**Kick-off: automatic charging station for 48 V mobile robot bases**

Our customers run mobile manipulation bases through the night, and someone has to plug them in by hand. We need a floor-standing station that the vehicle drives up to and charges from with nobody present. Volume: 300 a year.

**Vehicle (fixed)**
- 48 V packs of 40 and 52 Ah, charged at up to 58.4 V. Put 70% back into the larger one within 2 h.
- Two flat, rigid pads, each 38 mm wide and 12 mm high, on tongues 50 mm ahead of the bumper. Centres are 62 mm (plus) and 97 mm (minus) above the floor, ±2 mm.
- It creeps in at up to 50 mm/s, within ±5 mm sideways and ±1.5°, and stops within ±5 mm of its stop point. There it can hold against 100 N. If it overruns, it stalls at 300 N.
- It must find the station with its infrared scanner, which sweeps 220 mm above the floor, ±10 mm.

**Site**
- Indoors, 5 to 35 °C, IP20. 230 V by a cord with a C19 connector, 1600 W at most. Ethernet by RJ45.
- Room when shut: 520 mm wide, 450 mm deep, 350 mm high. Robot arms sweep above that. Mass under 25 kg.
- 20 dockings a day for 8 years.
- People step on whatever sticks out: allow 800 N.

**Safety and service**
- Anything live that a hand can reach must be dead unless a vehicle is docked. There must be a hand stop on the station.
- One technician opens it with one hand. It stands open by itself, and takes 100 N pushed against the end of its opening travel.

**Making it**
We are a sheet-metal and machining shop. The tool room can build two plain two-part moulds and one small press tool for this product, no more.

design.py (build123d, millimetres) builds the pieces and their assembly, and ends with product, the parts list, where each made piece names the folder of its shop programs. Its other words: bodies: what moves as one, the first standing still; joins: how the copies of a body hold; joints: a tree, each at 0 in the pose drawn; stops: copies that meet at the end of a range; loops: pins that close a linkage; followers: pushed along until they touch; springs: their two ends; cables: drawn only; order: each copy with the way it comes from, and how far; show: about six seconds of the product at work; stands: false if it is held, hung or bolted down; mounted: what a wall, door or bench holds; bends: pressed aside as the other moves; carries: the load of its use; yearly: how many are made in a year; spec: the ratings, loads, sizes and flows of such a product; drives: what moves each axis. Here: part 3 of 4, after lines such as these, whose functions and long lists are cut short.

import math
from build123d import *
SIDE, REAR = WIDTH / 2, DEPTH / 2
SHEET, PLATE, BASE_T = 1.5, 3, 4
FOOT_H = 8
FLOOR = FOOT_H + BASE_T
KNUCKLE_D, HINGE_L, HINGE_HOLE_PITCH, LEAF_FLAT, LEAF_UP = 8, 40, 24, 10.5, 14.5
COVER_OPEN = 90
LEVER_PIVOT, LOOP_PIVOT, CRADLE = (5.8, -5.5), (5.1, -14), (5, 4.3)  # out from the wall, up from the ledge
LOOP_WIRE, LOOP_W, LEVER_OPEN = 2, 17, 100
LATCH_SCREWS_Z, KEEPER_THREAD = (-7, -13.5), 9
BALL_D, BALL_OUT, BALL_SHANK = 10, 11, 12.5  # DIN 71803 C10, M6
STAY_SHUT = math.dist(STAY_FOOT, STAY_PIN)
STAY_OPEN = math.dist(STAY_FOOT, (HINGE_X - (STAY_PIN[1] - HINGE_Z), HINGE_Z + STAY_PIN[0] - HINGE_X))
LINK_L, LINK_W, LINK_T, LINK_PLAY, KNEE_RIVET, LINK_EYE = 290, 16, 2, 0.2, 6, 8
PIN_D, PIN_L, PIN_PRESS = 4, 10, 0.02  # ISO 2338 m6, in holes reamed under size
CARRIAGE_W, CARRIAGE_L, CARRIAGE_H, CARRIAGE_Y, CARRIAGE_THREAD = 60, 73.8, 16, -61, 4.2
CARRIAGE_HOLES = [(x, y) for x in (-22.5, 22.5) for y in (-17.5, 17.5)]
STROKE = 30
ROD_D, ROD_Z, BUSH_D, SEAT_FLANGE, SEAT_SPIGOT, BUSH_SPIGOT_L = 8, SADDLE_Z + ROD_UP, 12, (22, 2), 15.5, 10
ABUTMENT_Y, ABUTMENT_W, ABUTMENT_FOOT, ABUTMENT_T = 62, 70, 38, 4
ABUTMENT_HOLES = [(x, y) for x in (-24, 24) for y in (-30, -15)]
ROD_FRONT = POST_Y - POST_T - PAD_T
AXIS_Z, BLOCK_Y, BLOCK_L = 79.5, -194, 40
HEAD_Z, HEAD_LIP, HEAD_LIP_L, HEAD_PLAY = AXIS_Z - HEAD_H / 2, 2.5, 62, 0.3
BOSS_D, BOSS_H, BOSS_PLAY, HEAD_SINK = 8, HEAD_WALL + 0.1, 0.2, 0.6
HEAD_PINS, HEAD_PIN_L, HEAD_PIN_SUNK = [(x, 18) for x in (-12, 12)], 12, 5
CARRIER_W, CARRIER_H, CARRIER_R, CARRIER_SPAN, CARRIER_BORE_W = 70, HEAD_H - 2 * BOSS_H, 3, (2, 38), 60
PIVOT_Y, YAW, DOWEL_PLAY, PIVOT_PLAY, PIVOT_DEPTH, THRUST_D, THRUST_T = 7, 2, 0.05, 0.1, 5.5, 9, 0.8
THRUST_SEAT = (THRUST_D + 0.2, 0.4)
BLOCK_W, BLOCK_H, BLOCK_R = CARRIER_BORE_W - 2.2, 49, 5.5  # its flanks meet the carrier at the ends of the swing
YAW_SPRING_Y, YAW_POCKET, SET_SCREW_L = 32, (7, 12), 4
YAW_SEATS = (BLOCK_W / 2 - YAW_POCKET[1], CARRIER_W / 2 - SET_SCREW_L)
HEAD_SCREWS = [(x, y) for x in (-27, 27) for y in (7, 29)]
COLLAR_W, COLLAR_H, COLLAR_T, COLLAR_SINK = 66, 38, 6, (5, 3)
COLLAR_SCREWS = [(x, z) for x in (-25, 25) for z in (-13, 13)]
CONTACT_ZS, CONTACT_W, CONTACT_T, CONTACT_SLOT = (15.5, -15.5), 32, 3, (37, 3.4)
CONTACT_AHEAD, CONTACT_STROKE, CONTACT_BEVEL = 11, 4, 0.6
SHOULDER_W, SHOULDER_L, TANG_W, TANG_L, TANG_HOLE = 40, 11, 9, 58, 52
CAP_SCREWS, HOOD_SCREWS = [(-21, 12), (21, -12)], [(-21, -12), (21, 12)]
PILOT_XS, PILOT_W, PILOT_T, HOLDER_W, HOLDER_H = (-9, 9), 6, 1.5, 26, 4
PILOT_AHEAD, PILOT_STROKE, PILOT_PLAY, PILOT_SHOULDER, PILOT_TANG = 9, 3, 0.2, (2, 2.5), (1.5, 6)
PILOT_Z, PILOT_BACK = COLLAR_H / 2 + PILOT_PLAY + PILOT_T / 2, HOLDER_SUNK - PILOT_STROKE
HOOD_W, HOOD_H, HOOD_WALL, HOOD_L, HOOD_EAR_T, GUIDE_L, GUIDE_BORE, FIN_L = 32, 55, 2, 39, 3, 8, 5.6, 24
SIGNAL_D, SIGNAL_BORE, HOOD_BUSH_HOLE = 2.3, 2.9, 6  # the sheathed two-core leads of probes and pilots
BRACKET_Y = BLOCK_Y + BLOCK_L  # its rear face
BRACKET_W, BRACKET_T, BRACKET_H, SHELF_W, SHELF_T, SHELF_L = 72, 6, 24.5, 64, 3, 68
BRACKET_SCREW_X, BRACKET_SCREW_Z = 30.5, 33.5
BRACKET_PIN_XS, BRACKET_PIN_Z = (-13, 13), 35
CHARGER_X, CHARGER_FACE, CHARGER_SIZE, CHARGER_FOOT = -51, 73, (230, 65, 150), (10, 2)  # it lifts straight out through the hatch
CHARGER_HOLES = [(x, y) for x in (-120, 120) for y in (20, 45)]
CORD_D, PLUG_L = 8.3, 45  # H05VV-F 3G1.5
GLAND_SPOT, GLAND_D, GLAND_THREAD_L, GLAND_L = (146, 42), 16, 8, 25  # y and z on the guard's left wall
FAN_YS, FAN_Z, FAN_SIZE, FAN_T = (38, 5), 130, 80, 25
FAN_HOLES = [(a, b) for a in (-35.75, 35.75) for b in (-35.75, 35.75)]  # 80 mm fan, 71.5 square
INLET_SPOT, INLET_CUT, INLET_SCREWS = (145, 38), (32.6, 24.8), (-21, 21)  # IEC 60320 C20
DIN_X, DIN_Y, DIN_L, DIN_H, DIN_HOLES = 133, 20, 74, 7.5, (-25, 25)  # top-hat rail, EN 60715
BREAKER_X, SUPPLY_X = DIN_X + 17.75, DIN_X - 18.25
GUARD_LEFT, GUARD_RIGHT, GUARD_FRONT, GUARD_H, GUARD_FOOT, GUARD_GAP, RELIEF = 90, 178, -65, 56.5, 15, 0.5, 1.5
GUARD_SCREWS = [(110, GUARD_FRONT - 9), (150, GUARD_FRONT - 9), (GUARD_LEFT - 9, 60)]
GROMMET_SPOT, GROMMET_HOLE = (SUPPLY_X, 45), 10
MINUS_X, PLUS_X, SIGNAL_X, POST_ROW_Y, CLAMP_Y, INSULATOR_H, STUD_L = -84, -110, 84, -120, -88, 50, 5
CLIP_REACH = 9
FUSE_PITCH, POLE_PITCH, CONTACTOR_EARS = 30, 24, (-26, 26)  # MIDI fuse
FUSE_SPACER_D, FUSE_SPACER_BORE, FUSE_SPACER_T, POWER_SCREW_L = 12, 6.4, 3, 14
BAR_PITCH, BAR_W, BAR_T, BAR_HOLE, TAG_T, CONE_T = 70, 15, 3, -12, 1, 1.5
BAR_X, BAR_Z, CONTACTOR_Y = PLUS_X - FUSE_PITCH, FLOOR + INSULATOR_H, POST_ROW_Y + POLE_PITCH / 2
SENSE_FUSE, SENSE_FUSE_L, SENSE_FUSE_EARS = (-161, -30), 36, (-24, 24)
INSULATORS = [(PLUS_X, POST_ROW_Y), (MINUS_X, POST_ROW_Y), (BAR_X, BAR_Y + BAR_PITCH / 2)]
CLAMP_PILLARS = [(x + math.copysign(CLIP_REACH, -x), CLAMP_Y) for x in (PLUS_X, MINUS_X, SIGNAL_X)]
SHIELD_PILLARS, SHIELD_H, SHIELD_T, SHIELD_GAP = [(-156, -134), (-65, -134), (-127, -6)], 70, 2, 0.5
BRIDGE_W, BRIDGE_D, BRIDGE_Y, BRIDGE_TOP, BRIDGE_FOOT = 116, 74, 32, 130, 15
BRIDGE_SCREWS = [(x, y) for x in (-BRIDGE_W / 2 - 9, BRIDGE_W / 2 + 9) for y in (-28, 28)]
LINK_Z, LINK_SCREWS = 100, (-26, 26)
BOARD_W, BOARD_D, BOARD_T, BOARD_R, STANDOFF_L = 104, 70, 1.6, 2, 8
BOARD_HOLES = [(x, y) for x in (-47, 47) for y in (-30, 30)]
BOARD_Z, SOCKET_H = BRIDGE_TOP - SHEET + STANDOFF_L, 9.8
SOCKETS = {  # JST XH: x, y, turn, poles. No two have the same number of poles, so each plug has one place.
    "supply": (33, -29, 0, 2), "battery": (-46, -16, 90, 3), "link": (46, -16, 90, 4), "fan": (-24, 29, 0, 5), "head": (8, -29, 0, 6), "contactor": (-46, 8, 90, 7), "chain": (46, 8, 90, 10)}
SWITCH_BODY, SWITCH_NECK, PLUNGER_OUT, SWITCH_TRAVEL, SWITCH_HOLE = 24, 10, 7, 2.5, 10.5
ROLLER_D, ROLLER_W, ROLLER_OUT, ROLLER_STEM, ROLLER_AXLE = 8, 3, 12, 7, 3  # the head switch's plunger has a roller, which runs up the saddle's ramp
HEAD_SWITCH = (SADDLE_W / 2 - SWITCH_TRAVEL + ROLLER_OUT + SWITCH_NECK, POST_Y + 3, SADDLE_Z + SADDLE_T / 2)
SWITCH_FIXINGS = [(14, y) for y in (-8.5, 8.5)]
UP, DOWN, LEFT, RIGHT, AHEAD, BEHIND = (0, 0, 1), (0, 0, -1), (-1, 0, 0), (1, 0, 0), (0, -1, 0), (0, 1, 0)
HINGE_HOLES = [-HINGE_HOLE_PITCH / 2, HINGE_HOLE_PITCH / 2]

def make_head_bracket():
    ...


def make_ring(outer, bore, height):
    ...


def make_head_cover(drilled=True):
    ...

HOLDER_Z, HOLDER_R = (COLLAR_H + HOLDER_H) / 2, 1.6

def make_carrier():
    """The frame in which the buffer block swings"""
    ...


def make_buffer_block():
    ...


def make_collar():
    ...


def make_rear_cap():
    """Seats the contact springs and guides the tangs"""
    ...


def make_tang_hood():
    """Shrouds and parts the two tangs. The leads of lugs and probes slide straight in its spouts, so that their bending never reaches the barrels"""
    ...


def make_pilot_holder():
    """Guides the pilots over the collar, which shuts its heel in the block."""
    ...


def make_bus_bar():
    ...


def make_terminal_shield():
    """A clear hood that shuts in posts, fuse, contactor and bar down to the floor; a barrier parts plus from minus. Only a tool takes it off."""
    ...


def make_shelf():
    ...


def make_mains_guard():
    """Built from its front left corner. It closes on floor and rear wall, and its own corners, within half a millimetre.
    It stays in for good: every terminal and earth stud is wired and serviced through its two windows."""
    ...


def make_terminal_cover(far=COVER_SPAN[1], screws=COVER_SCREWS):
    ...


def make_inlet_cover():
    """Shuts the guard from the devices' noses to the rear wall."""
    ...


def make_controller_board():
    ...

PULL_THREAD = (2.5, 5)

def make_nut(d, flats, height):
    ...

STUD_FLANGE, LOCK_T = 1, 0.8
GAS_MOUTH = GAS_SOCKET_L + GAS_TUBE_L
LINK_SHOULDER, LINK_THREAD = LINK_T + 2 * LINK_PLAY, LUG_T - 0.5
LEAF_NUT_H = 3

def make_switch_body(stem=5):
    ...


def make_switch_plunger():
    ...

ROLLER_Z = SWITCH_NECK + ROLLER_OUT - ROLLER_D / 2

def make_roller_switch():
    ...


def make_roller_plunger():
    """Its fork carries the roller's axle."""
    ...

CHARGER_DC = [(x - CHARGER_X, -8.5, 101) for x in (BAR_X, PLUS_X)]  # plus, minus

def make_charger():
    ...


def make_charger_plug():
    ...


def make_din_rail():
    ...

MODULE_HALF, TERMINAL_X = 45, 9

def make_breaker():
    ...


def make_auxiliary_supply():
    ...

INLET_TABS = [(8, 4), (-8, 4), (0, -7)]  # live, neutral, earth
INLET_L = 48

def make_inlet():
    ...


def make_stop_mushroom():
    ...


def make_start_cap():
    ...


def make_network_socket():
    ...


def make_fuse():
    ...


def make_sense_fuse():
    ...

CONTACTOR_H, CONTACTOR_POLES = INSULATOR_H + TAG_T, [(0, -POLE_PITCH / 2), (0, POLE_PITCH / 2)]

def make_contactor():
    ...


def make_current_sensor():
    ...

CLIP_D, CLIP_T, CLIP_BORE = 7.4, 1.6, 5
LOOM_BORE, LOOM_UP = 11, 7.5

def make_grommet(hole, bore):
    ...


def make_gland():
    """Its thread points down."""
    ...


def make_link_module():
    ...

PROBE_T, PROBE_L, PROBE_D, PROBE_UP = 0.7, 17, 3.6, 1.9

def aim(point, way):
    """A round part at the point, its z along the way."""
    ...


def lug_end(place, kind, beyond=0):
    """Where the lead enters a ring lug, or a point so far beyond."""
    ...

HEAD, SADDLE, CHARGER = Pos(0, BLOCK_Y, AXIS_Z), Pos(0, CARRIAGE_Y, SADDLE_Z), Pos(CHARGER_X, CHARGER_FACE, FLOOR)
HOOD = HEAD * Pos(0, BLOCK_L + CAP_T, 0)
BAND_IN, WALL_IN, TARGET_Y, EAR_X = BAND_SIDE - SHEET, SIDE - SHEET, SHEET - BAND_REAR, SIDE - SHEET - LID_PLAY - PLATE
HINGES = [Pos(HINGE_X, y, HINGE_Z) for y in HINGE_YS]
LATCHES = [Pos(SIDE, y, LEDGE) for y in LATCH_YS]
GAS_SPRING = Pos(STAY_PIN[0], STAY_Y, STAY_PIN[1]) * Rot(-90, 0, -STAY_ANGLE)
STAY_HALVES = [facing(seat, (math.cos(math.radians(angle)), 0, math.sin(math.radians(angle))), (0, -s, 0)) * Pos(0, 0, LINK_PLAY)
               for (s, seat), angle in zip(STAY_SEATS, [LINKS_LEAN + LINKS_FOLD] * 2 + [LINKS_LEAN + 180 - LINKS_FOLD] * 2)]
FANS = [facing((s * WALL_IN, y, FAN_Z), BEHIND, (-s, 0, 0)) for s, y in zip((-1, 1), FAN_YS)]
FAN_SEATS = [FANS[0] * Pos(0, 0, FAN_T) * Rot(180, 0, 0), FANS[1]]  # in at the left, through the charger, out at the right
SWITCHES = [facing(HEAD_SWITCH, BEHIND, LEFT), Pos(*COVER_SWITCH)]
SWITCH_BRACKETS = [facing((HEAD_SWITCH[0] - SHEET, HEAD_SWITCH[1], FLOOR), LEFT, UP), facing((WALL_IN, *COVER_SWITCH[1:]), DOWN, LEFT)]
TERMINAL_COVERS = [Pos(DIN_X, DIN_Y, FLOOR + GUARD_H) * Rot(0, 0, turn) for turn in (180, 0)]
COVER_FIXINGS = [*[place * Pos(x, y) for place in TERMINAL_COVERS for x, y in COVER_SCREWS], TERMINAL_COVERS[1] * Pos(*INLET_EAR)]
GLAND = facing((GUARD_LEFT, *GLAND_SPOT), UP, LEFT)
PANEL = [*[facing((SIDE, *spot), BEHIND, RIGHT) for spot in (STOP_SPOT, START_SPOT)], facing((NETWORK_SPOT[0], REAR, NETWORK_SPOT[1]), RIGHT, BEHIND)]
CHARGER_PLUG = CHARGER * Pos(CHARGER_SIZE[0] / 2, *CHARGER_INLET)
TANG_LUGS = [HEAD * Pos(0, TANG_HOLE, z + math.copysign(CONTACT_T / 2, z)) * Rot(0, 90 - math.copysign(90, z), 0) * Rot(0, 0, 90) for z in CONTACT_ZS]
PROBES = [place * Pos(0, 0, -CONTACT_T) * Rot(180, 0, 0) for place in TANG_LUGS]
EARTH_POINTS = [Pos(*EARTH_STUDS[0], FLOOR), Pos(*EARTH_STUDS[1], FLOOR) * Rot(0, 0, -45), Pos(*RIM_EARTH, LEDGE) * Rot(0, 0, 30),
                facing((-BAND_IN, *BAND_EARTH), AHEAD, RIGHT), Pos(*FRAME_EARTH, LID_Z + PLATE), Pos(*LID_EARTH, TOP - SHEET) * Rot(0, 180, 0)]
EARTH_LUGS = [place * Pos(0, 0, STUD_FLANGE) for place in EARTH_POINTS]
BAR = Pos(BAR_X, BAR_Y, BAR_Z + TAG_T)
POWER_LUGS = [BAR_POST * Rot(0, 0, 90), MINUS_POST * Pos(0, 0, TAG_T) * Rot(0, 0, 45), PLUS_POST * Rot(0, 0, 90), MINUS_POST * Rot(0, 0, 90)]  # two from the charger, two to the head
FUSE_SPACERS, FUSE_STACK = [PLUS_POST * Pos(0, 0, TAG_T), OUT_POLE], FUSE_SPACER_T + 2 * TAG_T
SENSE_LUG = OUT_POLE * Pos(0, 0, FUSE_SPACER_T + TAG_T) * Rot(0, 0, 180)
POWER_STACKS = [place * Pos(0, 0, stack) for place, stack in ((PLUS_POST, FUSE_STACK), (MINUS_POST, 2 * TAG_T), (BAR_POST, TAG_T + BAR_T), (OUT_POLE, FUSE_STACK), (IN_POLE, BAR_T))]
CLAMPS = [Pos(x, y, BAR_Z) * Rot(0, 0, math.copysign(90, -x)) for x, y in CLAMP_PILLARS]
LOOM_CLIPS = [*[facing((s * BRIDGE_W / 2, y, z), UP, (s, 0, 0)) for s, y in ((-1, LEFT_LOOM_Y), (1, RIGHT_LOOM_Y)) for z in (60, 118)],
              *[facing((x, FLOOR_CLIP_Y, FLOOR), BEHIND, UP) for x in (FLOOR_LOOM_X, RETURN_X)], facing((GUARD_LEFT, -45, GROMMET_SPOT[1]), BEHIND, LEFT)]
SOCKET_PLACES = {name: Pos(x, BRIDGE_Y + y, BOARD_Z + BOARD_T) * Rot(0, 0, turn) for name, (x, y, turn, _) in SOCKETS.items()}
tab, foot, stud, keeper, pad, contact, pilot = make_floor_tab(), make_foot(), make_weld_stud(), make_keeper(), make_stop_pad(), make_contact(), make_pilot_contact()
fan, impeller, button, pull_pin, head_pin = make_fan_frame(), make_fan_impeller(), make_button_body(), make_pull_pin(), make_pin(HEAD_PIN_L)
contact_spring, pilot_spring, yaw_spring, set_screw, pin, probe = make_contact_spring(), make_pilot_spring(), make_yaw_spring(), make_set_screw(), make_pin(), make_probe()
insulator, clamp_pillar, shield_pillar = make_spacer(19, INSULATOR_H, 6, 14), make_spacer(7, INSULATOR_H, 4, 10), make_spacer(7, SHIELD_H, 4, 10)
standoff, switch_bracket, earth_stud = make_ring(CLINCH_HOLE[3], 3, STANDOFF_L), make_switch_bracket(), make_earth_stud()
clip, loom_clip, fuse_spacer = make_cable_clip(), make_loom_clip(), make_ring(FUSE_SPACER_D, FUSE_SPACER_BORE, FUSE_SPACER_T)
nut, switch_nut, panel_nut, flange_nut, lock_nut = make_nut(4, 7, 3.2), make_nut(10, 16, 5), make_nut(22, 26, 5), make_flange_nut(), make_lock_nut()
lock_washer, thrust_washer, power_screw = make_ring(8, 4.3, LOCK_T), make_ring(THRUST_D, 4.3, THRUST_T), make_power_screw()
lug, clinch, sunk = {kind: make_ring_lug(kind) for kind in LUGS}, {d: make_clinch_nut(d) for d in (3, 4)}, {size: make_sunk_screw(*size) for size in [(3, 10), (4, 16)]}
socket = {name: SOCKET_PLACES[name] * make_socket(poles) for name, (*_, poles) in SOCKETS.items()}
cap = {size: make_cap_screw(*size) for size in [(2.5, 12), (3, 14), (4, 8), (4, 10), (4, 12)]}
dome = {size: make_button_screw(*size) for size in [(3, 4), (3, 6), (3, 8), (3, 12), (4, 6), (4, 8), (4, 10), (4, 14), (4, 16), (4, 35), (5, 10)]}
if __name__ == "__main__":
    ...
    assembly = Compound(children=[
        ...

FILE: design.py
        *[Pos(x, ABUTMENT_Y + y, FLOOR + ABUTMENT_T) * cap[4, 8] for x, y in ABUTMENT_HOLES],  # Abutment screw
        *[aim((0, y, ROD_Z), way) * dome[5, 10] for y, way in ((ROD_FRONT - 1.2, AHEAD), (ABUTMENT_Y + ABUTMENT_T, BEHIND))],  # Rod screw
        *[aim((x, BRACKET_Y - PIN_L / 2, BRACKET_PIN_Z), BEHIND) * pin for x in BRACKET_PIN_XS],  # Bracket pin
        Pos(0, BRACKET_Y, HEAD_Z) * make_head_bracket(),  # Head bracket-1
        *[aim((s * BRACKET_SCREW_X, BRACKET_Y - BRACKET_T, BRACKET_SCREW_Z), AHEAD) * cap[3, 14] for s in (-1, 1)],  # Bracket screw
        HEAD * make_head_cover(),  # Head cover-1
        HEAD * make_carrier(),  # Carrier-1
        *[aim((x, BLOCK_Y + y, HEAD_Z - SHELF_T + HEAD_SINK), DOWN) * sunk[3, 10] for x, y in HEAD_SCREWS],  # Head screw
        *[Pos(x, BLOCK_Y + y, HEAD_Z - HEAD_PIN_SUNK) * head_pin for x, y in HEAD_PINS],  # Head pin
        *[HEAD * aim((0, PIVOT_Y, s * CARRIER_H / 2), (0, 0, -s)) * pull_pin for s in (1, -1)],  # Pivot pin
        *[HEAD * aim((0, PIVOT_Y, s * (BLOCK_H / 2 - THRUST_SEAT[1])), (0, 0, s)) * thrust_washer for s in (1, -1)],  # Pivot washer
        *[HEAD * aim((s * YAW_SEATS[0], YAW_SPRING_Y, 0), (s, 0, 0)) * yaw_spring for s in (-1, 1)],  # Yaw spring
        *[HEAD * aim((s * CARRIER_W / 2, YAW_SPRING_Y, 0), (s, 0, 0)) * set_screw for s in (-1, 1)],  # Centring screw
        HEAD * make_buffer_block(),  # Buffer block-1
        HEAD * make_collar(),  # Collar-1
        *[HEAD * aim((x, COLLAR_SINK[1] - COLLAR_T, z), AHEAD) * cap[2.5, 12] for x, z in COLLAR_SCREWS],  # Collar screw
        *[HEAD * Pos(0, 0, z) * contact for z in CONTACT_ZS],  # Contact
        *[HEAD * aim((0, SHOULDER_L, z), BEHIND) * contact_spring for z in CONTACT_ZS],  # Contact spring
        HEAD * Pos(0, BLOCK_L, 0) * make_rear_cap(),  # Rear cap-1
        *[HOOD * aim((x, 0, z), BEHIND) * dome[4, 14] for x, z in CAP_SCREWS],  # Cap screw
        HEAD * Pos(0, 0, HOLDER_Z) * make_pilot_holder(),  # Pilot holder-1
        *[HEAD * Pos(x, 0, PILOT_Z) * Rot(0, turn, 0) * pilot for x, turn in zip(PILOT_XS, (0, 180))],  # Pilot contact
        *[HEAD * aim((x, PILOT_BACK, PILOT_Z), BEHIND) * pilot_spring for x in PILOT_XS],  # Pilot spring
        *[place * lug["contact"] for place in TANG_LUGS],  # Contact lug
        *[place * Pos(0, 0, TAG_T) * dome[4, 10] for place in TANG_LUGS],  # Contact screw
        *[place * probe for place in PROBES],  # Temperature probe
        *[place * Pos(0, 0, PROBE_T) * flange_nut for place in PROBES],  # Contact nut
        HOOD * make_tang_hood(),  # Tang hood-1
        *[HOOD * aim((x, HOOD_EAR_T, z), BEHIND) * dome[4, 16] for x, z in HOOD_SCREWS],  # Hood screw
        HOOD * aim((0, HOOD_L, 0), AHEAD) * make_grommet(HOOD_BUSH_HOLE, SIGNAL_D),  # Hood bush-1
        *[place * switch_bracket for place in SWITCH_BRACKETS],  # Switch bracket

        *[SWITCH_BRACKETS[0] * Pos(x, y, SHEET) * dome[4, 6] for x, y in SWITCH_FIXINGS],  # Switch screw
        *[SWITCH_BRACKETS[1] * aim((x, y, -SHEET), DOWN) * dome[4, 8] for x, y in SWITCH_FIXINGS],  # Wall screw
        *[SWITCH_BRACKETS[1] * Pos(x, y, SHEET) * nut for x, y in SWITCH_FIXINGS],  # Wall nut
        SWITCHES[0] * make_roller_switch(),  # Roller switch-1
        SWITCHES[0] * make_roller_plunger(),  # Roller plunger-1
        SWITCHES[0] * aim((0, ROLLER_W / 2, ROLLER_Z), AHEAD) * make_ring(ROLLER_D, ROLLER_AXLE + 0.1, ROLLER_W),  # Switch roller-1
        SWITCHES[1] * make_switch_body(),  # Switch body-1
        SWITCHES[1] * Pos(0, 0, -SWITCH_TRAVEL) * make_switch_plunger(),  # Switch plunger-1
        *[place * Pos(0, 0, SHEET) * switch_nut for place in SWITCHES],  # Switch nut
        *[place * fan for place in FAN_SEATS],  # Fan frame
        *[place * impeller for place in FAN_SEATS],  # Fan impeller
        *[place * aim((a, b, -SHEET), DOWN) * dome[4, 35] for place in FANS for a, b in FAN_HOLES],  # Fan screw
        *[place * Pos(a, b, FAN_T) * flange_nut for place in FANS for a, b in FAN_HOLES],  # Fan nut
        CHARGER * make_charger(),  # Charger-1
        *[CHARGER * Pos(x, y, CHARGER_FOOT[1]) * dome[4, 6] for x, y in CHARGER_HOLES],  # Charger screw
        CHARGER_PLUG * make_charger_plug(),  # Charger plug-1
        Pos(INLET_SPOT[0], REAR, INLET_SPOT[1]) * make_inlet(),  # Mains inlet-1
        *[aim((INLET_SPOT[0] + x, REAR - SHEET, INLET_SPOT[1]), AHEAD) * lock_nut for x in INLET_SCREWS],  # Inlet nut
        *[aim((INLET_SPOT[0] + x, REAR + 3, INLET_SPOT[1]), BEHIND) * dome[3, 12] for x in INLET_SCREWS],  # Inlet screw
        PANEL[0] * button,  # Stop button-1
        PANEL[0] * make_stop_mushroom(),  # Stop mushroom-1
        PANEL[1] * button,  # Start button-1
        PANEL[1] * make_start_cap(),  # Start cap-1
        PANEL[2] * make_network_socket(),  # Network socket-1
        *[place * Pos(0, 0, -SHEET - 5) * panel_nut for place in PANEL],  # Panel nut
        Pos(DIN_X, DIN_Y, FLOOR) * make_din_rail(),  # Top hat rail-1
        *[Pos(DIN_X + x, DIN_Y, FLOOR + 1) * dome[4, 6] for x in DIN_HOLES],  # Top hat screw
        Pos(BREAKER_X, DIN_Y, FLOOR + DIN_H) * make_breaker(),  # Breaker-1
        Pos(SUPPLY_X, DIN_Y, FLOOR + DIN_H) * make_auxiliary_supply(),  # Auxiliary supply-1
        Pos(GUARD_LEFT, GUARD_FRONT, FLOOR) * make_mains_guard(),  # Mains guard-1
        *[Pos(x, y, FLOOR + SHEET) * dome[4, 6] for x, y in GUARD_SCREWS],  # Guard screw
        TERMINAL_COVERS[0] * make_terminal_cover(),  # Terminal cover-1
        TERMINAL_COVERS[1] * make_inlet_cover(),  # Inlet cover-1
        *[place * aim((0, 0, -SHEET), DOWN) * clinch[4] for place in COVER_FIXINGS],  # Guard nut
        *[place * Pos(0, 0, SHEET) * dome[4, 6] for place in COVER_FIXINGS],  # Terminal screw
        aim((GROMMET_SPOT[0], GUARD_FRONT, GROMMET_SPOT[1]), BEHIND) * make_grommet(GROMMET_HOLE, CLIP_BORE),  # Grommet-1
        GLAND * make_gland(),  # Cord gland-1
        GLAND * Pos(0, 0, -SHEET - 3) * make_nut(GLAND_D, 19, 3),  # Gland nut-1
        *[place * earth_stud for place in EARTH_POINTS],  # Earth stud
        *[place * lug["earth"] for place in EARTH_LUGS],  # Earth lug
        *[place * Pos(0, 0, TAG_T) * lock_washer for place in EARTH_LUGS],  # Lock washer
        *[place * Pos(0, 0, TAG_T + LOCK_T) * nut for place in EARTH_LUGS],  # Earth nut
        *[Pos(x, y, FLOOR) * Rot(0, 0, 30) * insulator for x, y in INSULATORS],  # Insulator
        *[place * fuse_spacer for place in FUSE_SPACERS],  # Fuse spacer
        Pos(BAR_X + FUSE_PITCH / 2, POST_ROW_Y, BAR_Z + TAG_T + FUSE_SPACER_T) * Rot(0, 0, 90) * make_fuse(),  # Fuse-1
        Pos(BAR_X, CONTACTOR_Y, FLOOR) * make_contactor(),  # Contactor-1
        *[Pos(BAR_X, CONTACTOR_Y + y, FLOOR + 4) * dome[4, 8] for y in CONTACTOR_EARS],  # Contactor screw
        BAR * make_bus_bar(),  # Bus bar-1
        BAR * make_current_sensor(),  # Current sensor-1
        BAR * Pos(0, BAR_HOLE, BAR_T + 2) * dome[4, 10],  # Sensor screw-1
        BAR * aim((0, BAR_HOLE, 0), DOWN) * flange_nut,  # Bar nut-1
        Pos(*SENSE_FUSE, FLOOR) * Rot(0, 0, 90) * make_sense_fuse(),  # Sense fuse-1
        *[Pos(SENSE_FUSE[0], SENSE_FUSE[1] + y, FLOOR + 2) * dome[4, 6] for y in SENSE_FUSE_EARS],  # Holder screw
        *[place * lug["power"] for place in POWER_LUGS],  # Power lug
        SENSE_LUG * lug["sense"],  # Sense lug-1
        *[place * power_screw for place in POWER_STACKS],  # Power screw
        *[Pos(x, y, FLOOR) * clamp_pillar for x, y in CLAMP_PILLARS],  # Clamp pillar
        *[place * clip for place in CLAMPS],  # Cable clip
        *[place * Pos(0, 0, CLIP_T) * dome[4, 8] for place in CLAMPS],  # Clip screw
        *[place * loom_clip for place in LOOM_CLIPS],  # Loom clip
        *[Pos(x, y, FLOOR) * shield_pillar for x, y in SHIELD_PILLARS],  # Shield pillar
        Pos(0, 0, FLOOR) * make_terminal_shield(),  # Terminal shield-1
        *[Pos(x, y, FLOOR + SHIELD_H + SHIELD_T) * dome[4, 8] for x, y in SHIELD_PILLARS],  # Shield screw
        Pos(0, BRIDGE_Y, FLOOR) * make_shelf(),  # Shelf-1
        *[Pos(x, BRIDGE_Y + y, FLOOR + SHEET) * dome[4, 6] for x, y in BRIDGE_SCREWS],  # Shelf screw
        *[Pos(x, BRIDGE_Y + y, BRIDGE_TOP - SHEET) * standoff for x, y in BOARD_HOLES],  # Standoff
        Pos(0, BRIDGE_Y, BOARD_Z) * make_controller_board(),  # Controller board-1
        *[Pos(x, BRIDGE_Y + y, BOARD_Z + BOARD_T) * dome[3, 6] for x, y in BOARD_HOLES],  # Board screw
        socket["supply"],  # Supply socket-1
        socket["battery"],  # Battery socket-1
        socket["link"],  # Link socket-1
        socket["fan"],  # Fan socket-1
        socket["head"],  # Head socket-1
        socket["contactor"],  # Contactor socket-1
        socket["chain"],  # Chain socket-1
        Pos(BRIDGE_W / 2, BRIDGE_Y, LINK_Z) * make_link_module(),  # Link module-1
        *[aim((BRIDGE_W / 2 - SHEET, BRIDGE_Y + y, LINK_Z), LEFT) * clinch[3] for y in LINK_SCREWS],  # Link nut
        *[aim((BRIDGE_W / 2 + 2, BRIDGE_Y + y, LINK_Z), RIGHT) * dome[3, 6] for y in LINK_SCREWS],  # Link screw
    ])


# ======== Product

def copies(name, *numbers):
    return [f"{name}-{n}" for n in numbers]


def every(name, count):
    return copies(name, *range(1, count + 1))


def made(name, material, finish, **more):
    return {name: {"folder": name.lower().replace(" ", "_"), "material": material, "finish": finish, **more}}


def bought(what, *names, **more):
    return {name: {"bought": what, **more} for name in names}


def thread(d, start, end, male=False, pitch=None):
    return {"male": male, "d": d, "pitch": pitch or {2.5: 0.45, 3: 0.5, 4: 0.7, 5: 0.8, 6: 1}[d], "from": list(start), "to": list(end)}


def put(what, way=UP, travel=330):
    return {"put": [what] if isinstance(what, str) else what, "from": list(way), "travel": travel}


def lower(what, *moves):
    """Comes down through the hatch; the moves lead from its place to under the hatch."""
    return {"put": [what] if isinstance(what, str) else what, "path": [*map(list, moves), [0, 0, 330]]}


def at(place, x=0, y=0, z=0):
    return list((place * Pos(x, y, z)).position)


def lead(d, colour, *corners, body="frame"):
    """A cable on one body along straight runs, with bends of 3.4 diameters' radius at the corners."""
    points = [Vector(*c) for c in corners]
    ways = [(b - a).normalized() for a, b in zip(points, points[1:])]
    stations = [(points[0], ways[0])]
    for corner, before, after in zip(points[1:], ways, ways[1:]):
        reach = 3.4 * d * math.tan(math.radians(before.get_angle(after)) / 2)
        stations += [(corner - before * reach, before), (corner + after * reach, after)]
    stations.append((points[-1], ways[-1]))
    kept = [s for s, following in zip(stations, stations[1:]) if (following[0] - s[0]).length > 1] + stations[-1:]
    return {"d": d, "finish": f"{colour} plastic", "through": [[body, list(p), list(w)] for p, w in kept]}


def moved(point, x=0, y=0, z=0):
    return point[0] + x, point[1] + y, point[2] + z


def lane(way, shift):
    """The corners of a loom, set off so that leads lie side by side along every run."""
    return [moved(corner, shift, shift, shift) for corner in way]


def twin(*corners):
    """Out and back: two cores side by side along one way."""
    cores = []
    for colour, shift in (("red", 0.7), ("black", -0.7)):
        points = [Vector(*c) for c in lane(corners, shift)]
        for end, before in ((0, 1), (-1, -2)):
            way = (points[end] - points[before]).normalized()
            points[end] -= way * Vector(shift, shift, shift).dot(way)
        cores.append(lead(1.6, colour, *map(tuple, points)))
    return cores


def flexing(d, colour, *stations):
    """A cable from body to body through (body, point, direction)."""
    return {"d": d, "finish": f"{colour} plastic", "through": [[body, list(p), list(Vector(*w).normalized())] for body, p, w in stations]}


def rolling(d, colour, body, start, mouth, clamp, *rest, shift=(0, 0, 0)):
    """A lead that leaves the hood at the mouth, rolls in a half circle as the head moves, and is held in the clamp before it goes on. shift: its place in a bundle."""
    grip = moved(at(clamp, 0, CLIP_REACH, CLIP_D / 2 + 0.1), *shift)
    apex = (grip[0] / 2, grip[1] + 4 + abs(grip[0]) / 2, (mouth[2] + grip[2]) / 2)
    loop = flexing(d, colour, (body, start, BEHIND), ("head", mouth, BEHIND), ("frame", apex, (grip[0], 0, grip[2] - mouth[2])))
    loop["through"] += lead(d, colour, moved(grip, y=4), *rest)["through"]
    return loop


def plug(name, along=0, rise=14):
    """A place on top of a socket on the board, and a corner above it."""
    return [at(SOCKET_PLACES[name], along, 0, SOCKET_H + z) for z in (0, rise)]


SKY, GREY, BLUE, NAVY = "#8cc0ff paint", "#d2dae6 paint", "#1070e4 plastic", "#2c3a6e plastic"
DC01, S235, GALVANISED, ALLOY, INSULANT = "steel DC01", "mild steel S235", "galvanised steel DX51D", "aluminium 6061-T6", "PA6-GF30 V0"
STEEL, BLACK, TINNED = {"finish": "zinc steel"}, {"finish": "black plastic"}, {"finish": "tin", "material": "copper"}
LATCH, HINGE, GUIDE = "toggle latch 45 mm, stainless, concealed fixing", "butt hinge 40 mm with 5 mm pin and M4 nuts on one leaf", "linear guide MGW15H, 120 mm rail"
SWITCH, FAN = "plunger limit switch M10, 24 V 3 A", "fan 80x25 with brushless motor, 24 V 2 W"
ROLLER_SWITCH, STAY = "roller plunger limit switch M10, hardened steel roller, 24 V 3 A", "folding lid stay 2 x 290 mm, zinc-plated steel, with knee stop and two shoulder screws M6"
STOP, START = "emergency stop button 22 mm, latching, 24 V 3 A", "push button 22 mm, 24 V 1 A"
GAS = "gas spring 6/15, stroke 120, 100 N, damped, with two ball joints M6"
PANEL_THREAD = [thread(22, (0, 0, 0), (0, 0, -14), True, 1)]


def spacer_threads(d, height, deep):
    return [thread(d, (0, 0, 0), (0, 0, -STUD_L), True), thread(d, (0, 0, height), (0, 0, height - deep))]


pieces = {
    **made("Base plate", S235, SKY), **made("Lower shell", DC01, SKY), **made("Shell rim", S235, SKY), **made("Floor tab", S235, SKY), **made("Stay bracket", S235, SKY),
    **made("Band", DC01, GREY), **made("Hinge rib", S235, GREY), **made("Lid frame", S235, GREY), **made("Striker", DC01, GREY), **made("Cover bracket", S235, GREY),
    **made("Lid", DC01, SKY), **made("Lid corner", DC01, SKY), **made("Keeper", ALLOY, "black paint"),
    **made("Window mesh", DC01, "#737a89 paint"), **made("Reflector", "PET", "#283048 plastic"), **made("Target plate", GALVANISED, "zinc steel"),
    **made("Rail bed", S235, "#5a5a5c paint"), **made("Guide nose", S235, "#3a5088 paint"), **made("Abutment", S235, "#1c2c5c paint"),
    **made("Saddle", ALLOY, "aluminium"), **made("Carrier", ALLOY, "#262833 anodised"), **made("Head bracket", ALLOY, "aluminium"),
    **made("Spring bush", "acetal (POM)", "white plastic"), **made("Spring seat", "acetal (POM)", "white plastic"),
    **made("Spring rod", "stainless steel 303", "stainless steel"), **made("Stop pad", "rubber NBR", "black rubber"),
    **made("Main spring", "spring steel", "zinc steel"), **made("Contact spring", "spring steel", "zinc steel"), **made("Yaw spring", "spring steel", "zinc steel"),
    **made("Pilot spring", "stainless spring steel 301", "stainless steel"), **made("Tang hood", "PA12", "#262833 plastic"), **made("Terminal shield", "PC V0", "clear"),
    **made("Head cover", "PC-ABS V0", BLUE), **made("Buffer block", INSULANT, "#262833 plastic"), **made("Collar", INSULANT, NAVY), **made("Rear cap", INSULANT, "#262833 plastic"),
    **made("Contact", "copper", "silver"), **made("Pilot holder", "PA12", "#566074 plastic"), **made("Pilot contact", "brass C260", "gold"), **made("Bus bar", "copper", "tin"),
    **made("Shelf", GALVANISED, "zinc steel"), **made("Mains guard", GALVANISED, "zinc steel"), **made("Terminal cover", GALVANISED, "zinc steel"),
    **made("Switch bracket", GALVANISED, "zinc steel"), **made("Controller board", "FR4", "green plastic"),
    **made("Stay lug", S235, SKY), **made("Inlet cover", GALVANISED, "zinc steel"),
    **bought("rubber foot 24x8 with M4 stud", "Foot", finish="#7c828a rubber", grams=7, threads=[thread(4, (0, 0, FOOT_H), (0, 0, FLOOR), True)]),
    **bought("weld stud M4x8, ISO 13918", "Window stud", "Hinge stud", **STEEL, material=S235, threads=[thread(4, (0, 0, 0.7), (0, 0, 8), True)]),
    **bought("flanged weld stud M4x8 for earthing", "Earth stud", **STEEL, material=S235, threads=[thread(4, (0, 0, STUD_FLANGE), (0, 0, 8), True)]),
    **bought(HINGE, "Fixed leaf", finish="blackened steel", material=S235,
             threads=[thread(4, (LEAF_FLAT, y, SHEET - KNUCKLE_D / 2), (LEAF_FLAT, y, -KNUCKLE_D / 2 - LEAF_NUT_H)) for y in HINGE_HOLES]),
    **bought(HINGE, "Moving leaf", finish="blackened steel", material=S235),
    **bought(GAS, "Gas spring tube", finish="black paint", grams=85), **bought(GAS, "Gas spring rod", finish="chrome", grams=42),
    **bought(GAS, "Ball stud", **STEEL, grams=9, threads=[thread(6, (0, 0, -BALL_OUT), (0, 0, -BALL_OUT - BALL_SHANK), True)]),
    **bought(STAY, "Stay arm", "Stay link", **STEEL, material=S235),
    **bought(STAY, "Stay screw", **STEEL, material="bolt steel 23MnB4", threads=[thread(6, (0, 0, 0), (0, 0, -LINK_THREAD), True)]),
    **bought("FOOT 12x6", "Buffer", finish="black rubber", material="rubber EPDM"),
    **bought(LATCH, "Latch base", finish="stainless steel", material="stainless steel 304", threads=[thread(3, (0, 0, z), (2.5, 0, z)) for z in LATCH_SCREWS_Z]),
    **bought(LATCH, "Latch lever", finish="blackened steel", material="stainless steel 304"),
    **bought(LATCH, "Latch loop", finish="stainless steel", material="stainless spring steel 301"),
    **bought(GUIDE, "Rail", finish="steel", grams=340),
    **bought(GUIDE, "Carriage", finish="steel", grams=215, threads=[thread(4, (x, y, CARRIAGE_H), (x, y, CARRIAGE_H - CARRIAGE_THREAD)) for x, y in CARRIAGE_HOLES]),
    **bought("large washer ISO 7093 M5", "Stop washer", **STEEL),
    **bought(SWITCH, "Switch body", **BLACK, grams=18, threads=[thread(10, (0, 0, 0), (0, 0, SWITCH_NECK), True, 0.75)]),
    **bought(SWITCH, "Switch plunger", finish="white plastic", grams=1),
    **bought(ROLLER_SWITCH, "Roller switch", **BLACK, grams=20, threads=[thread(10, (0, 0, 0), (0, 0, SWITCH_NECK), True, 0.75)]),
    **bought(ROLLER_SWITCH, "Roller plunger", finish="stainless steel", grams=4), **bought(ROLLER_SWITCH, "Switch roller", finish="steel", grams=1),
    **bought(FAN, "Fan frame", **BLACK, grams=55), **bought(FAN, "Fan impeller", **BLACK, grams=30),
    **bought("battery charger 230 V 1500 W, 93% efficient or better, isolated output 58.4 V 25 A, with fans, remote enable and thermal cut-out", "Charger", finish="#4a4e52 paint", grams=4000),
    **bought("mains cord with moulded plug IEC C13, 3 x 1.5 mm2, 250 V 10 A", "Charger plug", **BLACK, grams=30),
    **bought("mains inlet IEC C20 with line filter, 250 V 16 A", "Mains inlet", **BLACK, grams=90),
    **bought(STOP, "Stop button", finish="yellow plastic", grams=35, threads=PANEL_THREAD), **bought(STOP, "Stop mushroom", finish="red plastic", grams=12),
    **bought(START, "Start button", finish="stainless steel", grams=30, threads=PANEL_THREAD), **bought(START, "Start cap", finish="green plastic", grams=3),
    **bought("RJ45 panel coupler 22 mm", "Network socket", **BLACK, grams=20, threads=PANEL_THREAD),
    **bought("panel nut M22x1", "Panel nut", **BLACK, grams=2, threads=[thread(22, (0, 0, 0), (0, 0, 5), pitch=1)]),
    **bought("top-hat rail 35x7.5, EN 60715", "Top hat rail", **STEEL),
    **bought("circuit breaker C10, two poles, 230 V 10 A, for DIN rail", "Breaker", finish="white plastic", grams=230),
    **bought("power supply 230 V to 24 V 1.5 A 36 W, for DIN rail", "Auxiliary supply", finish="#50555c plastic", grams=130),
    **bought("rubber grommet 10x5", "Grommet", finish="black rubber", material="rubber EPDM"),
    **bought("strain relief bush 6x2.3", "Hood bush", **BLACK, material="PA6"), **bought("GLAND M16", "Cord gland", **BLACK),
    **bought("gland lock nut M16x1.5, DIN 46319", "Gland nut", finish="nickel", material="brass C360", threads=[thread(GLAND_D, (0, 0, 0), (0, 0, 3), pitch=1.5)]),
    **bought("standoff insulator 50 mm with M6 stud and insert", "Insulator", finish="#9c2a1e plastic", grams=32, threads=spacer_threads(6, INSULATOR_H, 14)),
    **bought("hexagon pillar M4x50, male-female", "Clamp pillar", **STEEL, material=S235, threads=spacer_threads(4, INSULATOR_H, 10)),
    **bought("hexagon pillar M4x70, male-female", "Shield pillar", **STEEL, material=S235, threads=spacer_threads(4, SHIELD_H, 10)),
    **bought("MIDI bolt-down fuse 40 A 70 V", "Fuse", **BLACK, grams=12), **bought("tinned copper spacer washer M6, 6.4 x 12 x 3", "Fuse spacer", **TINNED),
    **bought("covered chassis holder with fuse 5x20, 0.5 A 125 V DC", "Sense fuse", **BLACK, grams=8),
    **bought("DC contactor 100 A, coil 24 V 6 W", "Contactor", **BLACK, grams=190, threads=[thread(6, (x, y, CONTACTOR_H), (x, y, CONTACTOR_H - 12)) for x, y in CONTACTOR_POLES]),
    **bought("Hall current sensor 50 A, 5 V, for a bus bar", "Current sensor", finish="#2050a0 plastic", grams=40),
    **bought("ring lug M4 for 4 to 6 mm2", "Contact lug", **TINNED), **bought("ring lug M6 for 4 to 6 mm2", "Power lug", **TINNED),
    **bought("ring lug M4 for 1.5 to 2.5 mm2", "Earth lug", **TINNED), **bought("ring lug M6 for 0.5 to 1 mm2", "Sense lug", **TINNED),
    **bought("P-clip 5 mm", "Cable clip", **BLACK, grams=1), **bought("self-adhesive cable tie mount 16x16 with tie", "Loom clip", finish="white plastic", grams=1),
    **bought("serial to Ethernet module 24 V 1 W", "Link module", finish="#30343a paint", grams=60),
    **{f"{name.capitalize()} socket": {"bought": f"JST XH connector, {poles} poles", "finish": "white plastic", "grams": poles / 4} for name, (*_, poles) in SOCKETS.items()},
    **bought("NTC thermistor 10k, insulated, in a ring tag M4, with a sheathed high-flex lead", "Temperature probe", finish="tin", grams=0.7),
    **bought("ISO4762 M2.5x12", "Collar screw", finish="blackened steel"), **bought("ISO4762 M3x14", "Bracket screw", finish="blackened steel"),
    **bought("ISO4762 M4x8", "Abutment screw"), **bought("ISO4762 M4x10", "Saddle screw"), **bought("ISO4762 M4x12", "Rail screw"),
    **bought("ISO7380 M3x4", "Latch screw"), **bought("ISO7380 M3x6", "Board screw", "Link screw"), **bought("ISO7380 M3x8", "Keeper screw"), **bought("ISO7380 M3x12", "Inlet screw"),
    **bought("ISO7380 M4x6", "Switch screw", "Top hat screw", "Guard screw", "Terminal screw", "Holder screw", "Shelf screw", "Charger screw"),
    **bought("ISO7380 M4x8", "Lid screw", "Hinge screw", "Clip screw", "Shield screw", "Contactor screw", "Wall screw"), **bought("ISO7380 M4x10", "Contact screw", "Sensor screw"),
    **bought("ISO7380 M4x14", "Cap screw"), **bought("ISO7380 M4x16", "Hood screw"), **bought("ISO7380 M4x35", "Fan screw"), **bought("ISO7380 M5x10", "Rod screw"),
    **bought("ISO10642 M3x10", "Head screw"), **bought("ISO10642 M4x16", "Guide screw"), **bought("ISO4026 M6x4", "Centring screw"), **bought("ISO2338 4x10", "Rail pin", "Bracket pin", finish="blackened steel"),
    **bought("ISO2338 4x12", "Head pin", finish="blackened steel"),
    **bought("pull dowel 4x10, hardened, with inner thread, DIN 7979 D", "Pivot pin", finish="steel", material="bearing steel 100Cr6", threads=[thread(PULL_THREAD[0], (0, 0, 0), (0, 0, PULL_THREAD[1]))]),
    **bought("serrated flange nut DIN 6923 M4", "Window nut", "Hinge nut", "Fan nut", "Contact nut", "Bar nut", **STEEL, material=S235, threads=[thread(4, (0, 0, 0), (0, 0, 4.5))]),
    **bought("toothed lock washer DIN 6798 A4.3", "Lock washer", **STEEL),
    **bought(f"socket screw M6x{POWER_SCREW_L} with captive conical washer, DIN 6900-5", "Power screw", **STEEL, material="bolt steel 23MnB4", threads=[thread(6, (0, 0, 0), (0, 0, CONE_T - POWER_SCREW_L), True)]),
    **bought("ISO4032 M4", "Earth nut", "Wall nut"), **bought("ISO10511 M3", "Inlet nut"), **bought("ISO4035 M10x0.75", "Switch nut"), **bought("NYLON M4", "Pivot washer", **BLACK),
    **bought("CLINCH M3", "Link nut"), **bought("CLINCH M4", "Lid nut", "Guard nut"), **bought("STANDOFF M3x8", "Standoff"),
}

EARTH_STACK = ("Earth lug", "Lock washer", "Earth nut")
ALL_SOCKETS = [f"{name.capitalize()} socket-1" for name in SOCKETS]
CONTACTS, PILOTS = list(zip((1, 2), ("upper contact", "lower contact"), CONTACT_ZS)), list(zip((1, 2), ("left pilot", "right pilot"), PILOT_XS))
GAS_PARTS = ["Gas spring tube-1", "Gas spring rod-1", *every("Ball stud", 2)]
bodies = {
    "frame": ["Base plate-1"],
    "slide": ["Carriage-1", "Saddle-1", "Spring bush-1", "Head bracket-1", "Head cover-1", "Carrier-1", *every("Saddle screw", 4), *every("Head screw", 4),
              *[c for name in ("Bracket pin", "Bracket screw", "Head pin", "Pivot pin", "Centring screw", "Yaw spring") for c in every(name, 2)]],
    "head": ["Buffer block-1", "Collar-1", "Rear cap-1", "Pilot holder-1", "Tang hood-1", "Hood bush-1", *every("Collar screw", 4),
             *[c for name in ("Cap screw", "Hood screw", "Pivot washer", "Contact spring", "Pilot spring") for c in every(name, 2)]],
    **{body: [f"{name}-{n}" for name in ("Contact", "Contact lug", "Contact screw", "Temperature probe", "Contact nut")] for n, body, _ in CONTACTS},
    **{body: [f"Pilot contact-{n}"] for n, body, _ in PILOTS},
    "cover": ["Band-1", "Hinge rib-1", "Lid frame-1", "Lid-1", "Window mesh-1", "Reflector-1", "Target plate-1", "Cover bracket-1", "Ball stud-1", *every("Striker", 3),
              *copies("Stay lug", 3, 4), *copies("Stay screw", 3, 4),
              *[c for name in ("Earth stud", *EARTH_STACK) for c in copies(name, 4, 5, 6)], *[c for name in ("Moving leaf", "Keeper") for c in every(name, 2)],
              *[c for name in ("Lid corner", "Lid nut", "Lid screw", "Window stud", "Window nut", "Hinge stud", "Hinge nut", "Keeper screw") for c in every(name, 4)]],
    "gas tube": ["Gas spring tube-1"], "gas rod": ["Gas spring rod-1"],
    "front lever": ["Latch lever-1"], "front loop": ["Latch loop-1"], "rear lever": ["Latch lever-2"], "rear loop": ["Latch loop-2"],
    "front arm": ["Stay arm-1"], "front link": ["Stay link-1"], "rear arm": ["Stay arm-2"], "rear link": ["Stay link-2"],
    "head plunger": ["Roller plunger-1"], "head roller": ["Switch roller-1"], "cover plunger": ["Switch plunger-1"],
    "left impeller": ["Fan impeller-1"], "right impeller": ["Fan impeller-2"],
    "mushroom": ["Stop mushroom-1"], "start cap": ["Start cap-1"],
}

# The cables' ends are crimped in lugs and plugs, and soldered to the pilot contacts.
# Tub and band are MIG-stitched inside and the lid's corners TIG-welded, with the outer seams ground flush and no bead under the rail bed; studs are stud-welded.
joins = [
    *[["Base plate-1", c, "weld"] for c in ("Lower shell-1", *every("Floor tab", 2), *every("Earth stud", 2))],
    *[["Shell rim-1", c, "weld"] for c in ("Lower shell-1", "Stay bracket-1", "Earth stud-3", *every("Stay lug", 2))],
    *[["Band-1", c, "weld"] for c in ("Hinge rib-1", "Lid frame-1", "Cover bracket-1", "Earth stud-4", *every("Striker", 3), *every("Window stud", 4), *every("Hinge stud", 4))],
    *[["Lower shell-1", c, "weld"] for c in ("Stay bracket-1", "Stay lug-1")], *[["Lid frame-1", c, "weld"] for c in ("Cover bracket-1", "Earth stud-5")],
    *[[seat, c, "weld"] for seat in ("Band-1", "Lid frame-1") for c in copies("Stay lug", 3, 4)],
    *[["Lid-1", c, "weld"] for c in ("Earth stud-6", *every("Lid corner", 4))],
    *[["Lid frame-1", c, "press"] for c in every("Lid nut", 4)], *[["Mains guard-1", c, "press"] for c in every("Guard nut", 5)],
    *[["Shelf-1", c, "press"] for c in every("Standoff", 4) + every("Link nut", 2)],
    *[[seat, c, "press"] for seat, name in (("Base plate-1", "Rail pin"), ("Saddle-1", "Bracket pin"), ("Head bracket-1", "Head pin"), ("Carrier-1", "Pivot pin")) for c in every(name, 2)],
    *[["Spring rod-1", c, "press"] for c in every("Stop pad", 2)], ["Charger-1", "Charger plug-1", "press"],
    *[["Shell rim-1", c, "glue"] for c in every("Buffer", 2)], *[["Buffer block-1", c, "glue"] for c in every("Pivot washer", 2)],
    *[[seat, f"Loom clip-{n}", "glue"] for n, seat in enumerate(["Shelf-1"] * 4 + ["Base plate-1"] * 2 + ["Mains guard-1"], 1)],
    ["Top hat rail-1", "Breaker-1", "snap"], ["Top hat rail-1", "Auxiliary supply-1", "snap"],
    ["Mains guard-1", "Grommet-1", "snap"], ["Tang hood-1", "Hood bush-1", "snap"],
    *[["Controller board-1", c, "solder"] for c in ALL_SOCKETS],
]

LATCH_ENDS = list(zip(("front", "rear"), (1, 2), LATCHES))
STAY_ENDS = list(zip(("front", "rear"), (1, 2), STAY_HALVES[:2], STAY_HALVES[2:]))
UNLATCHED = {f"{end} latch": LEVER_OPEN for end, _, _ in LATCH_ENDS}
joints = [
    {"name": "head slide", "type": "slide", "on": "frame", "moves": "slide", "at": at(SADDLE), "axis": BEHIND, "range": [0, STROKE]},
    {"name": "head yaw", "type": "hinge", "on": "slide", "moves": "head", "at": at(HEAD, y=PIVOT_Y), "axis": UP, "range": [-YAW, YAW]},
    *[{"name": name, "type": "slide", "on": "head", "moves": name, "at": at(HEAD, z=z), "axis": BEHIND, "range": [0, CONTACT_STROKE]} for _, name, z in CONTACTS],
    *[{"name": name, "type": "slide", "on": "head", "moves": name, "at": at(HEAD, x, 0, PILOT_Z), "axis": BEHIND, "range": [0, PILOT_STROKE]} for _, name, x in PILOTS],
    {"name": "cover", "type": "hinge", "on": "frame", "moves": "cover", "at": at(HINGES[0]), "axis": AHEAD, "range": [0, COVER_OPEN], "after": UNLATCHED},
    {"name": "gas spring swing", "type": "hinge", "on": "cover", "moves": "gas tube", "at": at(GAS_SPRING), "axis": AHEAD},
    {"name": "gas spring", "type": "slide", "on": "gas tube", "moves": "gas rod", "at": at(GAS_SPRING, GAS_MOUTH), "axis": list(GAS_SPRING.x_axis.direction),
     "range": [0, STAY_OPEN - STAY_SHUT], "holds_by": GAS_PARTS[:2]},
    *[{"name": f"{end} stay", "type": "hinge", "on": "frame", "moves": f"{end} arm", "at": at(arm, z=LINK_T / 2), "axis": AHEAD} for end, _, arm, _ in STAY_ENDS],
    *[{"name": f"{end} knee", "type": "hinge", "on": f"{end} arm", "moves": f"{end} link", "at": at(link, LINK_L, 0, LINK_T / 2), "axis": AHEAD} for end, _, _, link in STAY_ENDS],
    *[{"name": f"{end} latch", "type": "hinge", "on": "frame", "moves": f"{end} lever", "at": at(place, LEVER_PIVOT[0], 0, LEVER_PIVOT[1]), "axis": AHEAD, "range": [0, LEVER_OPEN], "holds_by": "hand"} for end, _, place in LATCH_ENDS],
    *[{"name": f"{end} loop", "type": "hinge", "on": f"{end} lever", "moves": f"{end} loop", "at": at(place, LOOP_PIVOT[0], 0, LOOP_PIVOT[1]), "axis": BEHIND, "range": [0, 120]} for end, _, place in LATCH_ENDS],
    {"name": "head switch", "type": "slide", "on": "frame", "moves": "head plunger", "at": HEAD_SWITCH, "axis": RIGHT, "range": [0, SWITCH_TRAVEL + 0.5]},
    {"name": "switch roller", "type": "hinge", "on": "head plunger", "moves": "head roller", "at": at(SWITCHES[0], z=ROLLER_Z), "axis": UP},
    {"name": "cover switch", "type": "slide", "on": "frame", "moves": "cover plunger", "at": at(SWITCHES[1]), "axis": UP, "range": [-0.5, SWITCH_TRAVEL]},
    *[{"name": f"{side} fan", "type": "hinge", "on": "frame", "moves": f"{side} impeller", "at": at(place, z=FAN_T / 2), "axis": RIGHT} for side, place in zip(("left", "right"), FANS)],
    {"name": "stop", "type": "slide", "on": "frame", "moves": "mushroom", "at": at(PANEL[0]), "axis": LEFT, "range": [0, 5], "holds_by": ["Stop button-1", "Stop mushroom-1"]},
    {"name": "start", "type": "slide", "on": "frame", "moves": "start cap", "at": at(PANEL[1]), "axis": LEFT, "range": [0, 5], "holds_by": "hand"},
]

# The screws of rail, saddle, abutment, rod, bracket, head and stays, the centring screws and the ball studs go in with medium threadlocker.
order = [
    put("Base plate-1"), put(every("Floor tab", 2), DOWN, 30), put(every("Earth stud", 2), UP, 30), put("Lower shell-1"),
    {"group": "rim", "steps": [put("Shell rim-1"), put("Earth stud-3", UP, 30), put(["Stay bracket-1", *every("Stay lug", 2)], DOWN, 30)]}, put("@rim", UP, 70),
    put(every("Foot", 4), DOWN, 30), put(every("Rail pin", 2)),

    # what sits on the walls goes into the empty tub
    *[{"put": [f"Fixed leaf-{n}", f"Moving leaf-{n}"], "path": [[0, 0, -35], [45, 0, 0], [0, 0, 100]]} for n in (1, 2)], put(every("Hinge screw", 4), UP, 30), put(every("Buffer", 2), UP, 20),
    *[put([f"Latch base-{n}", f"Latch lever-{n}", f"Latch loop-{n}"], RIGHT, 30) for n in (1, 2)], lower(every("Latch screw", 4), (-40, 0, 0)),
    lower(["Fan frame-1", "Fan impeller-1"], (35, 0, 0)), put(every("Fan screw", 4), LEFT, 50), lower(every("Fan nut", 4), (20, 0, 0)),
    put("Mains inlet-1", BEHIND, 70), put(every("Inlet screw", 2), BEHIND, 30), lower(every("Inlet nut", 2), (0, -50, 0)),
    # guide and slide
    put("Rail bed-1", AHEAD, 260), put("Rail-1"), put(every("Rail screw", 6)), put("Carriage-1", AHEAD, 200), put("Guide nose-1", AHEAD, 150), put(every("Guide screw", 2)),
    {"group": "slide", "steps": [
        put("Saddle-1"), put(every("Bracket pin", 2), AHEAD, 20), put("Spring bush-1", BEHIND, 30),
        {"group": "rod", "steps": [put("Spring rod-1"), put("Stop pad-1", AHEAD, 20), put("Stop washer-1", AHEAD, 20), put("Rod screw-1", AHEAD, 30)]},
        lower("@rod", (0, -102, 0)), put("Stop pad-2", BEHIND, 60), put("Main spring-1", BEHIND, 100), put("Spring seat-1", BEHIND, 60), put("Abutment-1", BEHIND, 60), put("Rod screw-2", BEHIND, 30)]},
    lower("@slide", (0, 0, 30), (0, 25, 0)), put(every("Saddle screw", 4)), put(every("Abutment screw", 4)),
    # head
    {"group": "head", "steps": [
        put("Buffer block-1"), put("Pivot washer-1", UP, 20), put("Pivot washer-2", DOWN, 20), put(every("Contact", 2), AHEAD, 90), put(every("Pilot spring", 2), AHEAD, 40),
        {"group": "pilots", "steps": [put("Pilot holder-1"), put(every("Pilot contact", 2), BEHIND, 20)]}, put("@pilots", AHEAD, 30),
        put("Collar-1", AHEAD, 40), put(every("Collar screw", 4), AHEAD, 30),
        put(every("Contact spring", 2), BEHIND, 70), put("Rear cap-1", BEHIND, 40), put(every("Cap screw", 2), BEHIND, 40),
        put("Contact lug-1", UP, 30), put("Contact screw-1", UP, 30), put("Contact lug-2", DOWN, 30), put("Contact screw-2", DOWN, 30),
        *[{"put": [f"{name}-{n}"], "path": [[0, 0, z], [0, 30, 0]]} for n, z in ((1, -7), (2, 7)) for name in ("Temperature probe", "Contact nut")],
        put("Carrier-1", BEHIND, 90), put("Pivot pin-1", UP, 20), put("Pivot pin-2", DOWN, 20),
        put("Yaw spring-1", LEFT, 40), put("Yaw spring-2", RIGHT, 40), put("Centring screw-1", LEFT, 20), put("Centring screw-2", RIGHT, 20),
        {"group": "hood", "steps": [put("Tang hood-1"), put("Hood bush-1", BEHIND, 20)]}, put("@hood", BEHIND, 50), put(every("Hood screw", 2), BEHIND, 70),
        put("Head cover-1", AHEAD, 100),
        {"group": "bracket", "steps": [put("Head bracket-1"), put(every("Head pin", 2), UP, 20)]}, put("@bracket", DOWN, 40), put(every("Head screw", 4), DOWN, 50)]},
    put("@head", AHEAD, 130), put(every("Bracket screw", 2), AHEAD, 100),
    # mains
    put("Top hat rail-1"), put(every("Top hat screw", 2)), put(["Breaker-1", "Auxiliary supply-1"]),
    {"group": "guard", "steps": [
        put("Mains guard-1"), put(every("Guard nut", 5), DOWN, 70), put("Grommet-1", AHEAD, 20), put("Cord gland-1", LEFT, 20), lower("Gland nut-1", (15, 0, 0), (0, -15, 0)), put("Loom clip-7", LEFT, 20)]},
    lower("@guard", (0, 0, 75), (-30, -30, 0)), put(every("Guard screw", 3)),
    lower(["Fan frame-2", "Fan impeller-2"], (-35, 0, 0)), put(copies("Fan screw", 5, 6, 7, 8), RIGHT, 50), lower(copies("Fan nut", 5, 6, 7, 8), (-20, 0, 0)),
    put(["Stop button-1", "Stop mushroom-1"], RIGHT, 70), put(["Start button-1", "Start cap-1"], RIGHT, 70), lower(every("Panel nut", 2), (-55, 0, 0)),
    put("Network socket-1", BEHIND, 70), lower("Panel nut-3", (0, -50, 0)),
    # charging current
    put("Contactor-1"), put(every("Contactor screw", 2)), put("Sense fuse-1"), put(every("Holder screw", 2)),
    put(every("Insulator", 3)), put(every("Clamp pillar", 3)), put(every("Shield pillar", 3)), put(copies("Loom clip", 5, 6)),
    put(copies("Power lug", 1, 3, 4)), put(["Power lug-2", *every("Fuse spacer", 2)]), put("Fuse-1"), put("Sense lug-1"),
    {"group": "bar", "steps": [put("Bus bar-1"), put("Current sensor-1", BEHIND, 80), put("Sensor screw-1", UP, 30), put("Bar nut-1", DOWN, 30)]}, put("@bar"),
    put(every("Power screw", 5)), put(every("Cable clip", 3)), put(every("Clip screw", 3)), lower("Terminal shield-1", (0, 0, 72), (10, 8, 0)), put(every("Shield screw", 3)),
    # controller, then the charger, which comes out again by its plug, its leads and four screws
    {"group": "shelf", "steps": [
        put("Shelf-1"), put(every("Standoff", 4), DOWN, 130), put(every("Link nut", 2), LEFT, 20), put("Link module-1", RIGHT, 30), put(every("Link screw", 2), RIGHT, 30)]},
    put("@shelf"), put(every("Shelf screw", 4)), lower(every("Loom clip", 2), (-5, 0, 0)), lower(copies("Loom clip", 3, 4), (5, 0, 0)),
    {"group": "board", "steps": [put("Controller board-1"), put(ALL_SOCKETS, UP, 20)]}, put("@board"), put(every("Board screw", 4)),
    put("Charger-1"), put(every("Charger screw", 4)),
    {"group": "head switch", "steps": [put("Switch bracket-1"), put(["Roller switch-1", "Roller plunger-1", "Switch roller-1"], RIGHT, 40), put("Switch nut-1", LEFT, 40)]},
    lower("@head switch", (6, 0, 0)), put(every("Switch screw", 2)),
    # the charger's cord is threaded through the gland by its bare end; mains and earth are made up through the guard's windows
    *[put(every(name, 2)) for name in EARTH_STACK], lower("Terminal cover-1", (0, 0, 8), (-8, 0, 0)), lower("Inlet cover-1", (0, 0, 18), (-10, -30, 0)), put(every("Terminal screw", 5)),
    lower("Charger plug-1", (20, 0, 0)),
    # cover
    {"group": "cover", "steps": [
        put("Band-1"), put(every("Window stud", 4), BEHIND, 30), put([*every("Hinge stud", 4), "Earth stud-4"], RIGHT, 30), put(every("Striker", 3), LEFT, 40), put("Cover bracket-1", BEHIND, 30),
        lower("Hinge rib-1", (12, 0, 0)), put("Lid frame-1", UP, 40), put(copies("Stay lug", 3, 4), DOWN, 90), put("Earth stud-5", UP, 30), put(every("Lid nut", 2), RIGHT, 20), put(copies("Lid nut", 3, 4), LEFT, 20),
        *[lower(name, (0, 30, 0)) for name in ("Window mesh-1", "Reflector-1", "Target plate-1", every("Window nut", 4))],
        put(every("Keeper", 2), RIGHT, 30), lower(every("Keeper screw", 4), (-30, 0, 0)), *[lower(f"{name}-4", (30, 0, 0)) for name in EARTH_STACK]]},
    *[put(f"{name}-3", UP, 40) for name in EARTH_STACK], {**lower("@cover", (-8.5, 0, 0)), "aside": {c: [10, 0, 2] for c in every("Latch loop", 2)}},
    lower(every("Hinge nut", 4), (30, 0, 0)), lower(GAS_PARTS, (0, 30, 0)),
    lower(["Stay arm-1", "Stay link-1"], (0, 8, 0)), lower(copies("Stay screw", 1, 3), (0, 13, 0)),
    lower(["Stay arm-2", "Stay link-2"], (0, 0, 4), (0, -25, 0)), lower(copies("Stay screw", 2, 4), (0, -14, 0), (-12, -8, 0)),
    {"group": "cover switch", "steps": [put("Switch bracket-2"), put(["Switch body-1", "Switch plunger-1"], DOWN, 40), put("Switch nut-2", UP, 40)]},
    lower("@cover switch", (0, 0, -20), (-50, 0, 0)), put(every("Wall screw", 2), RIGHT, 30), lower(every("Wall nut", 2), (-6, 0, 0), (0, 0, -25), (-45, 0, 0)),
    *[put(f"{name}-5", UP, 30) for name in EARTH_STACK],
    {"group": "lid", "steps": [put("Lid-1"), put(every("Lid corner", 4), UP, 60), *[put(f"{name}-6", DOWN, 50) for name in ("Earth stud", *EARTH_STACK)]]},
    put("@lid", UP, 60), put(every("Lid screw", 2), LEFT, 30), put(copies("Lid screw", 3, 4), RIGHT, 30),
]

TERMINAL_Z, CHANNEL_X = FLOOR + DIN_H + 25, GUARD_RIGHT - 5.2
MODULE_FRONT, MODULE_REAR = DIN_Y - MODULE_HALF, DIN_Y + MODULE_HALF
LIVE_X, NEUTRAL_X = BREAKER_X + TERMINAL_X, BREAKER_X - TERMINAL_X
IN_L, IN_N, IN_E = [(INLET_SPOT[0] + x, REAR - INLET_L, INLET_SPOT[1] + z) for x, z in INLET_TABS]
DC_PLUS, DC_MINUS = [at(CHARGER, *p) for p in CHARGER_DC]
SENSE_IN, SENSE_OUT = [(SENSE_FUSE[0], SENSE_FUSE[1] + s * SENSE_FUSE_L / 2, FLOOR + 10) for s in (-1, 1)]
CORD_END, PLUG_TAIL, CORE_Z, FAN_FACE = at(GLAND, z=-GLAND_THREAD_L - 4), at(CHARGER_PLUG, PLUG_L), 54, WALL_IN - FAN_T
CORD_TURNS, CORD_Z = (30, 152), 118  # x of the cord's two half turns, whose slack lets the plug be drawn 30 mm
EARTH_DROP = lug_end(EARTH_LUGS[1], "earth", 13)
LOOM_X, LOOM_Z, OVER_Z = BRIDGE_W / 2 + LOOM_UP, FLOOR + LOOM_UP, BOARD_Z + BOARD_T + SOCKET_H + 14
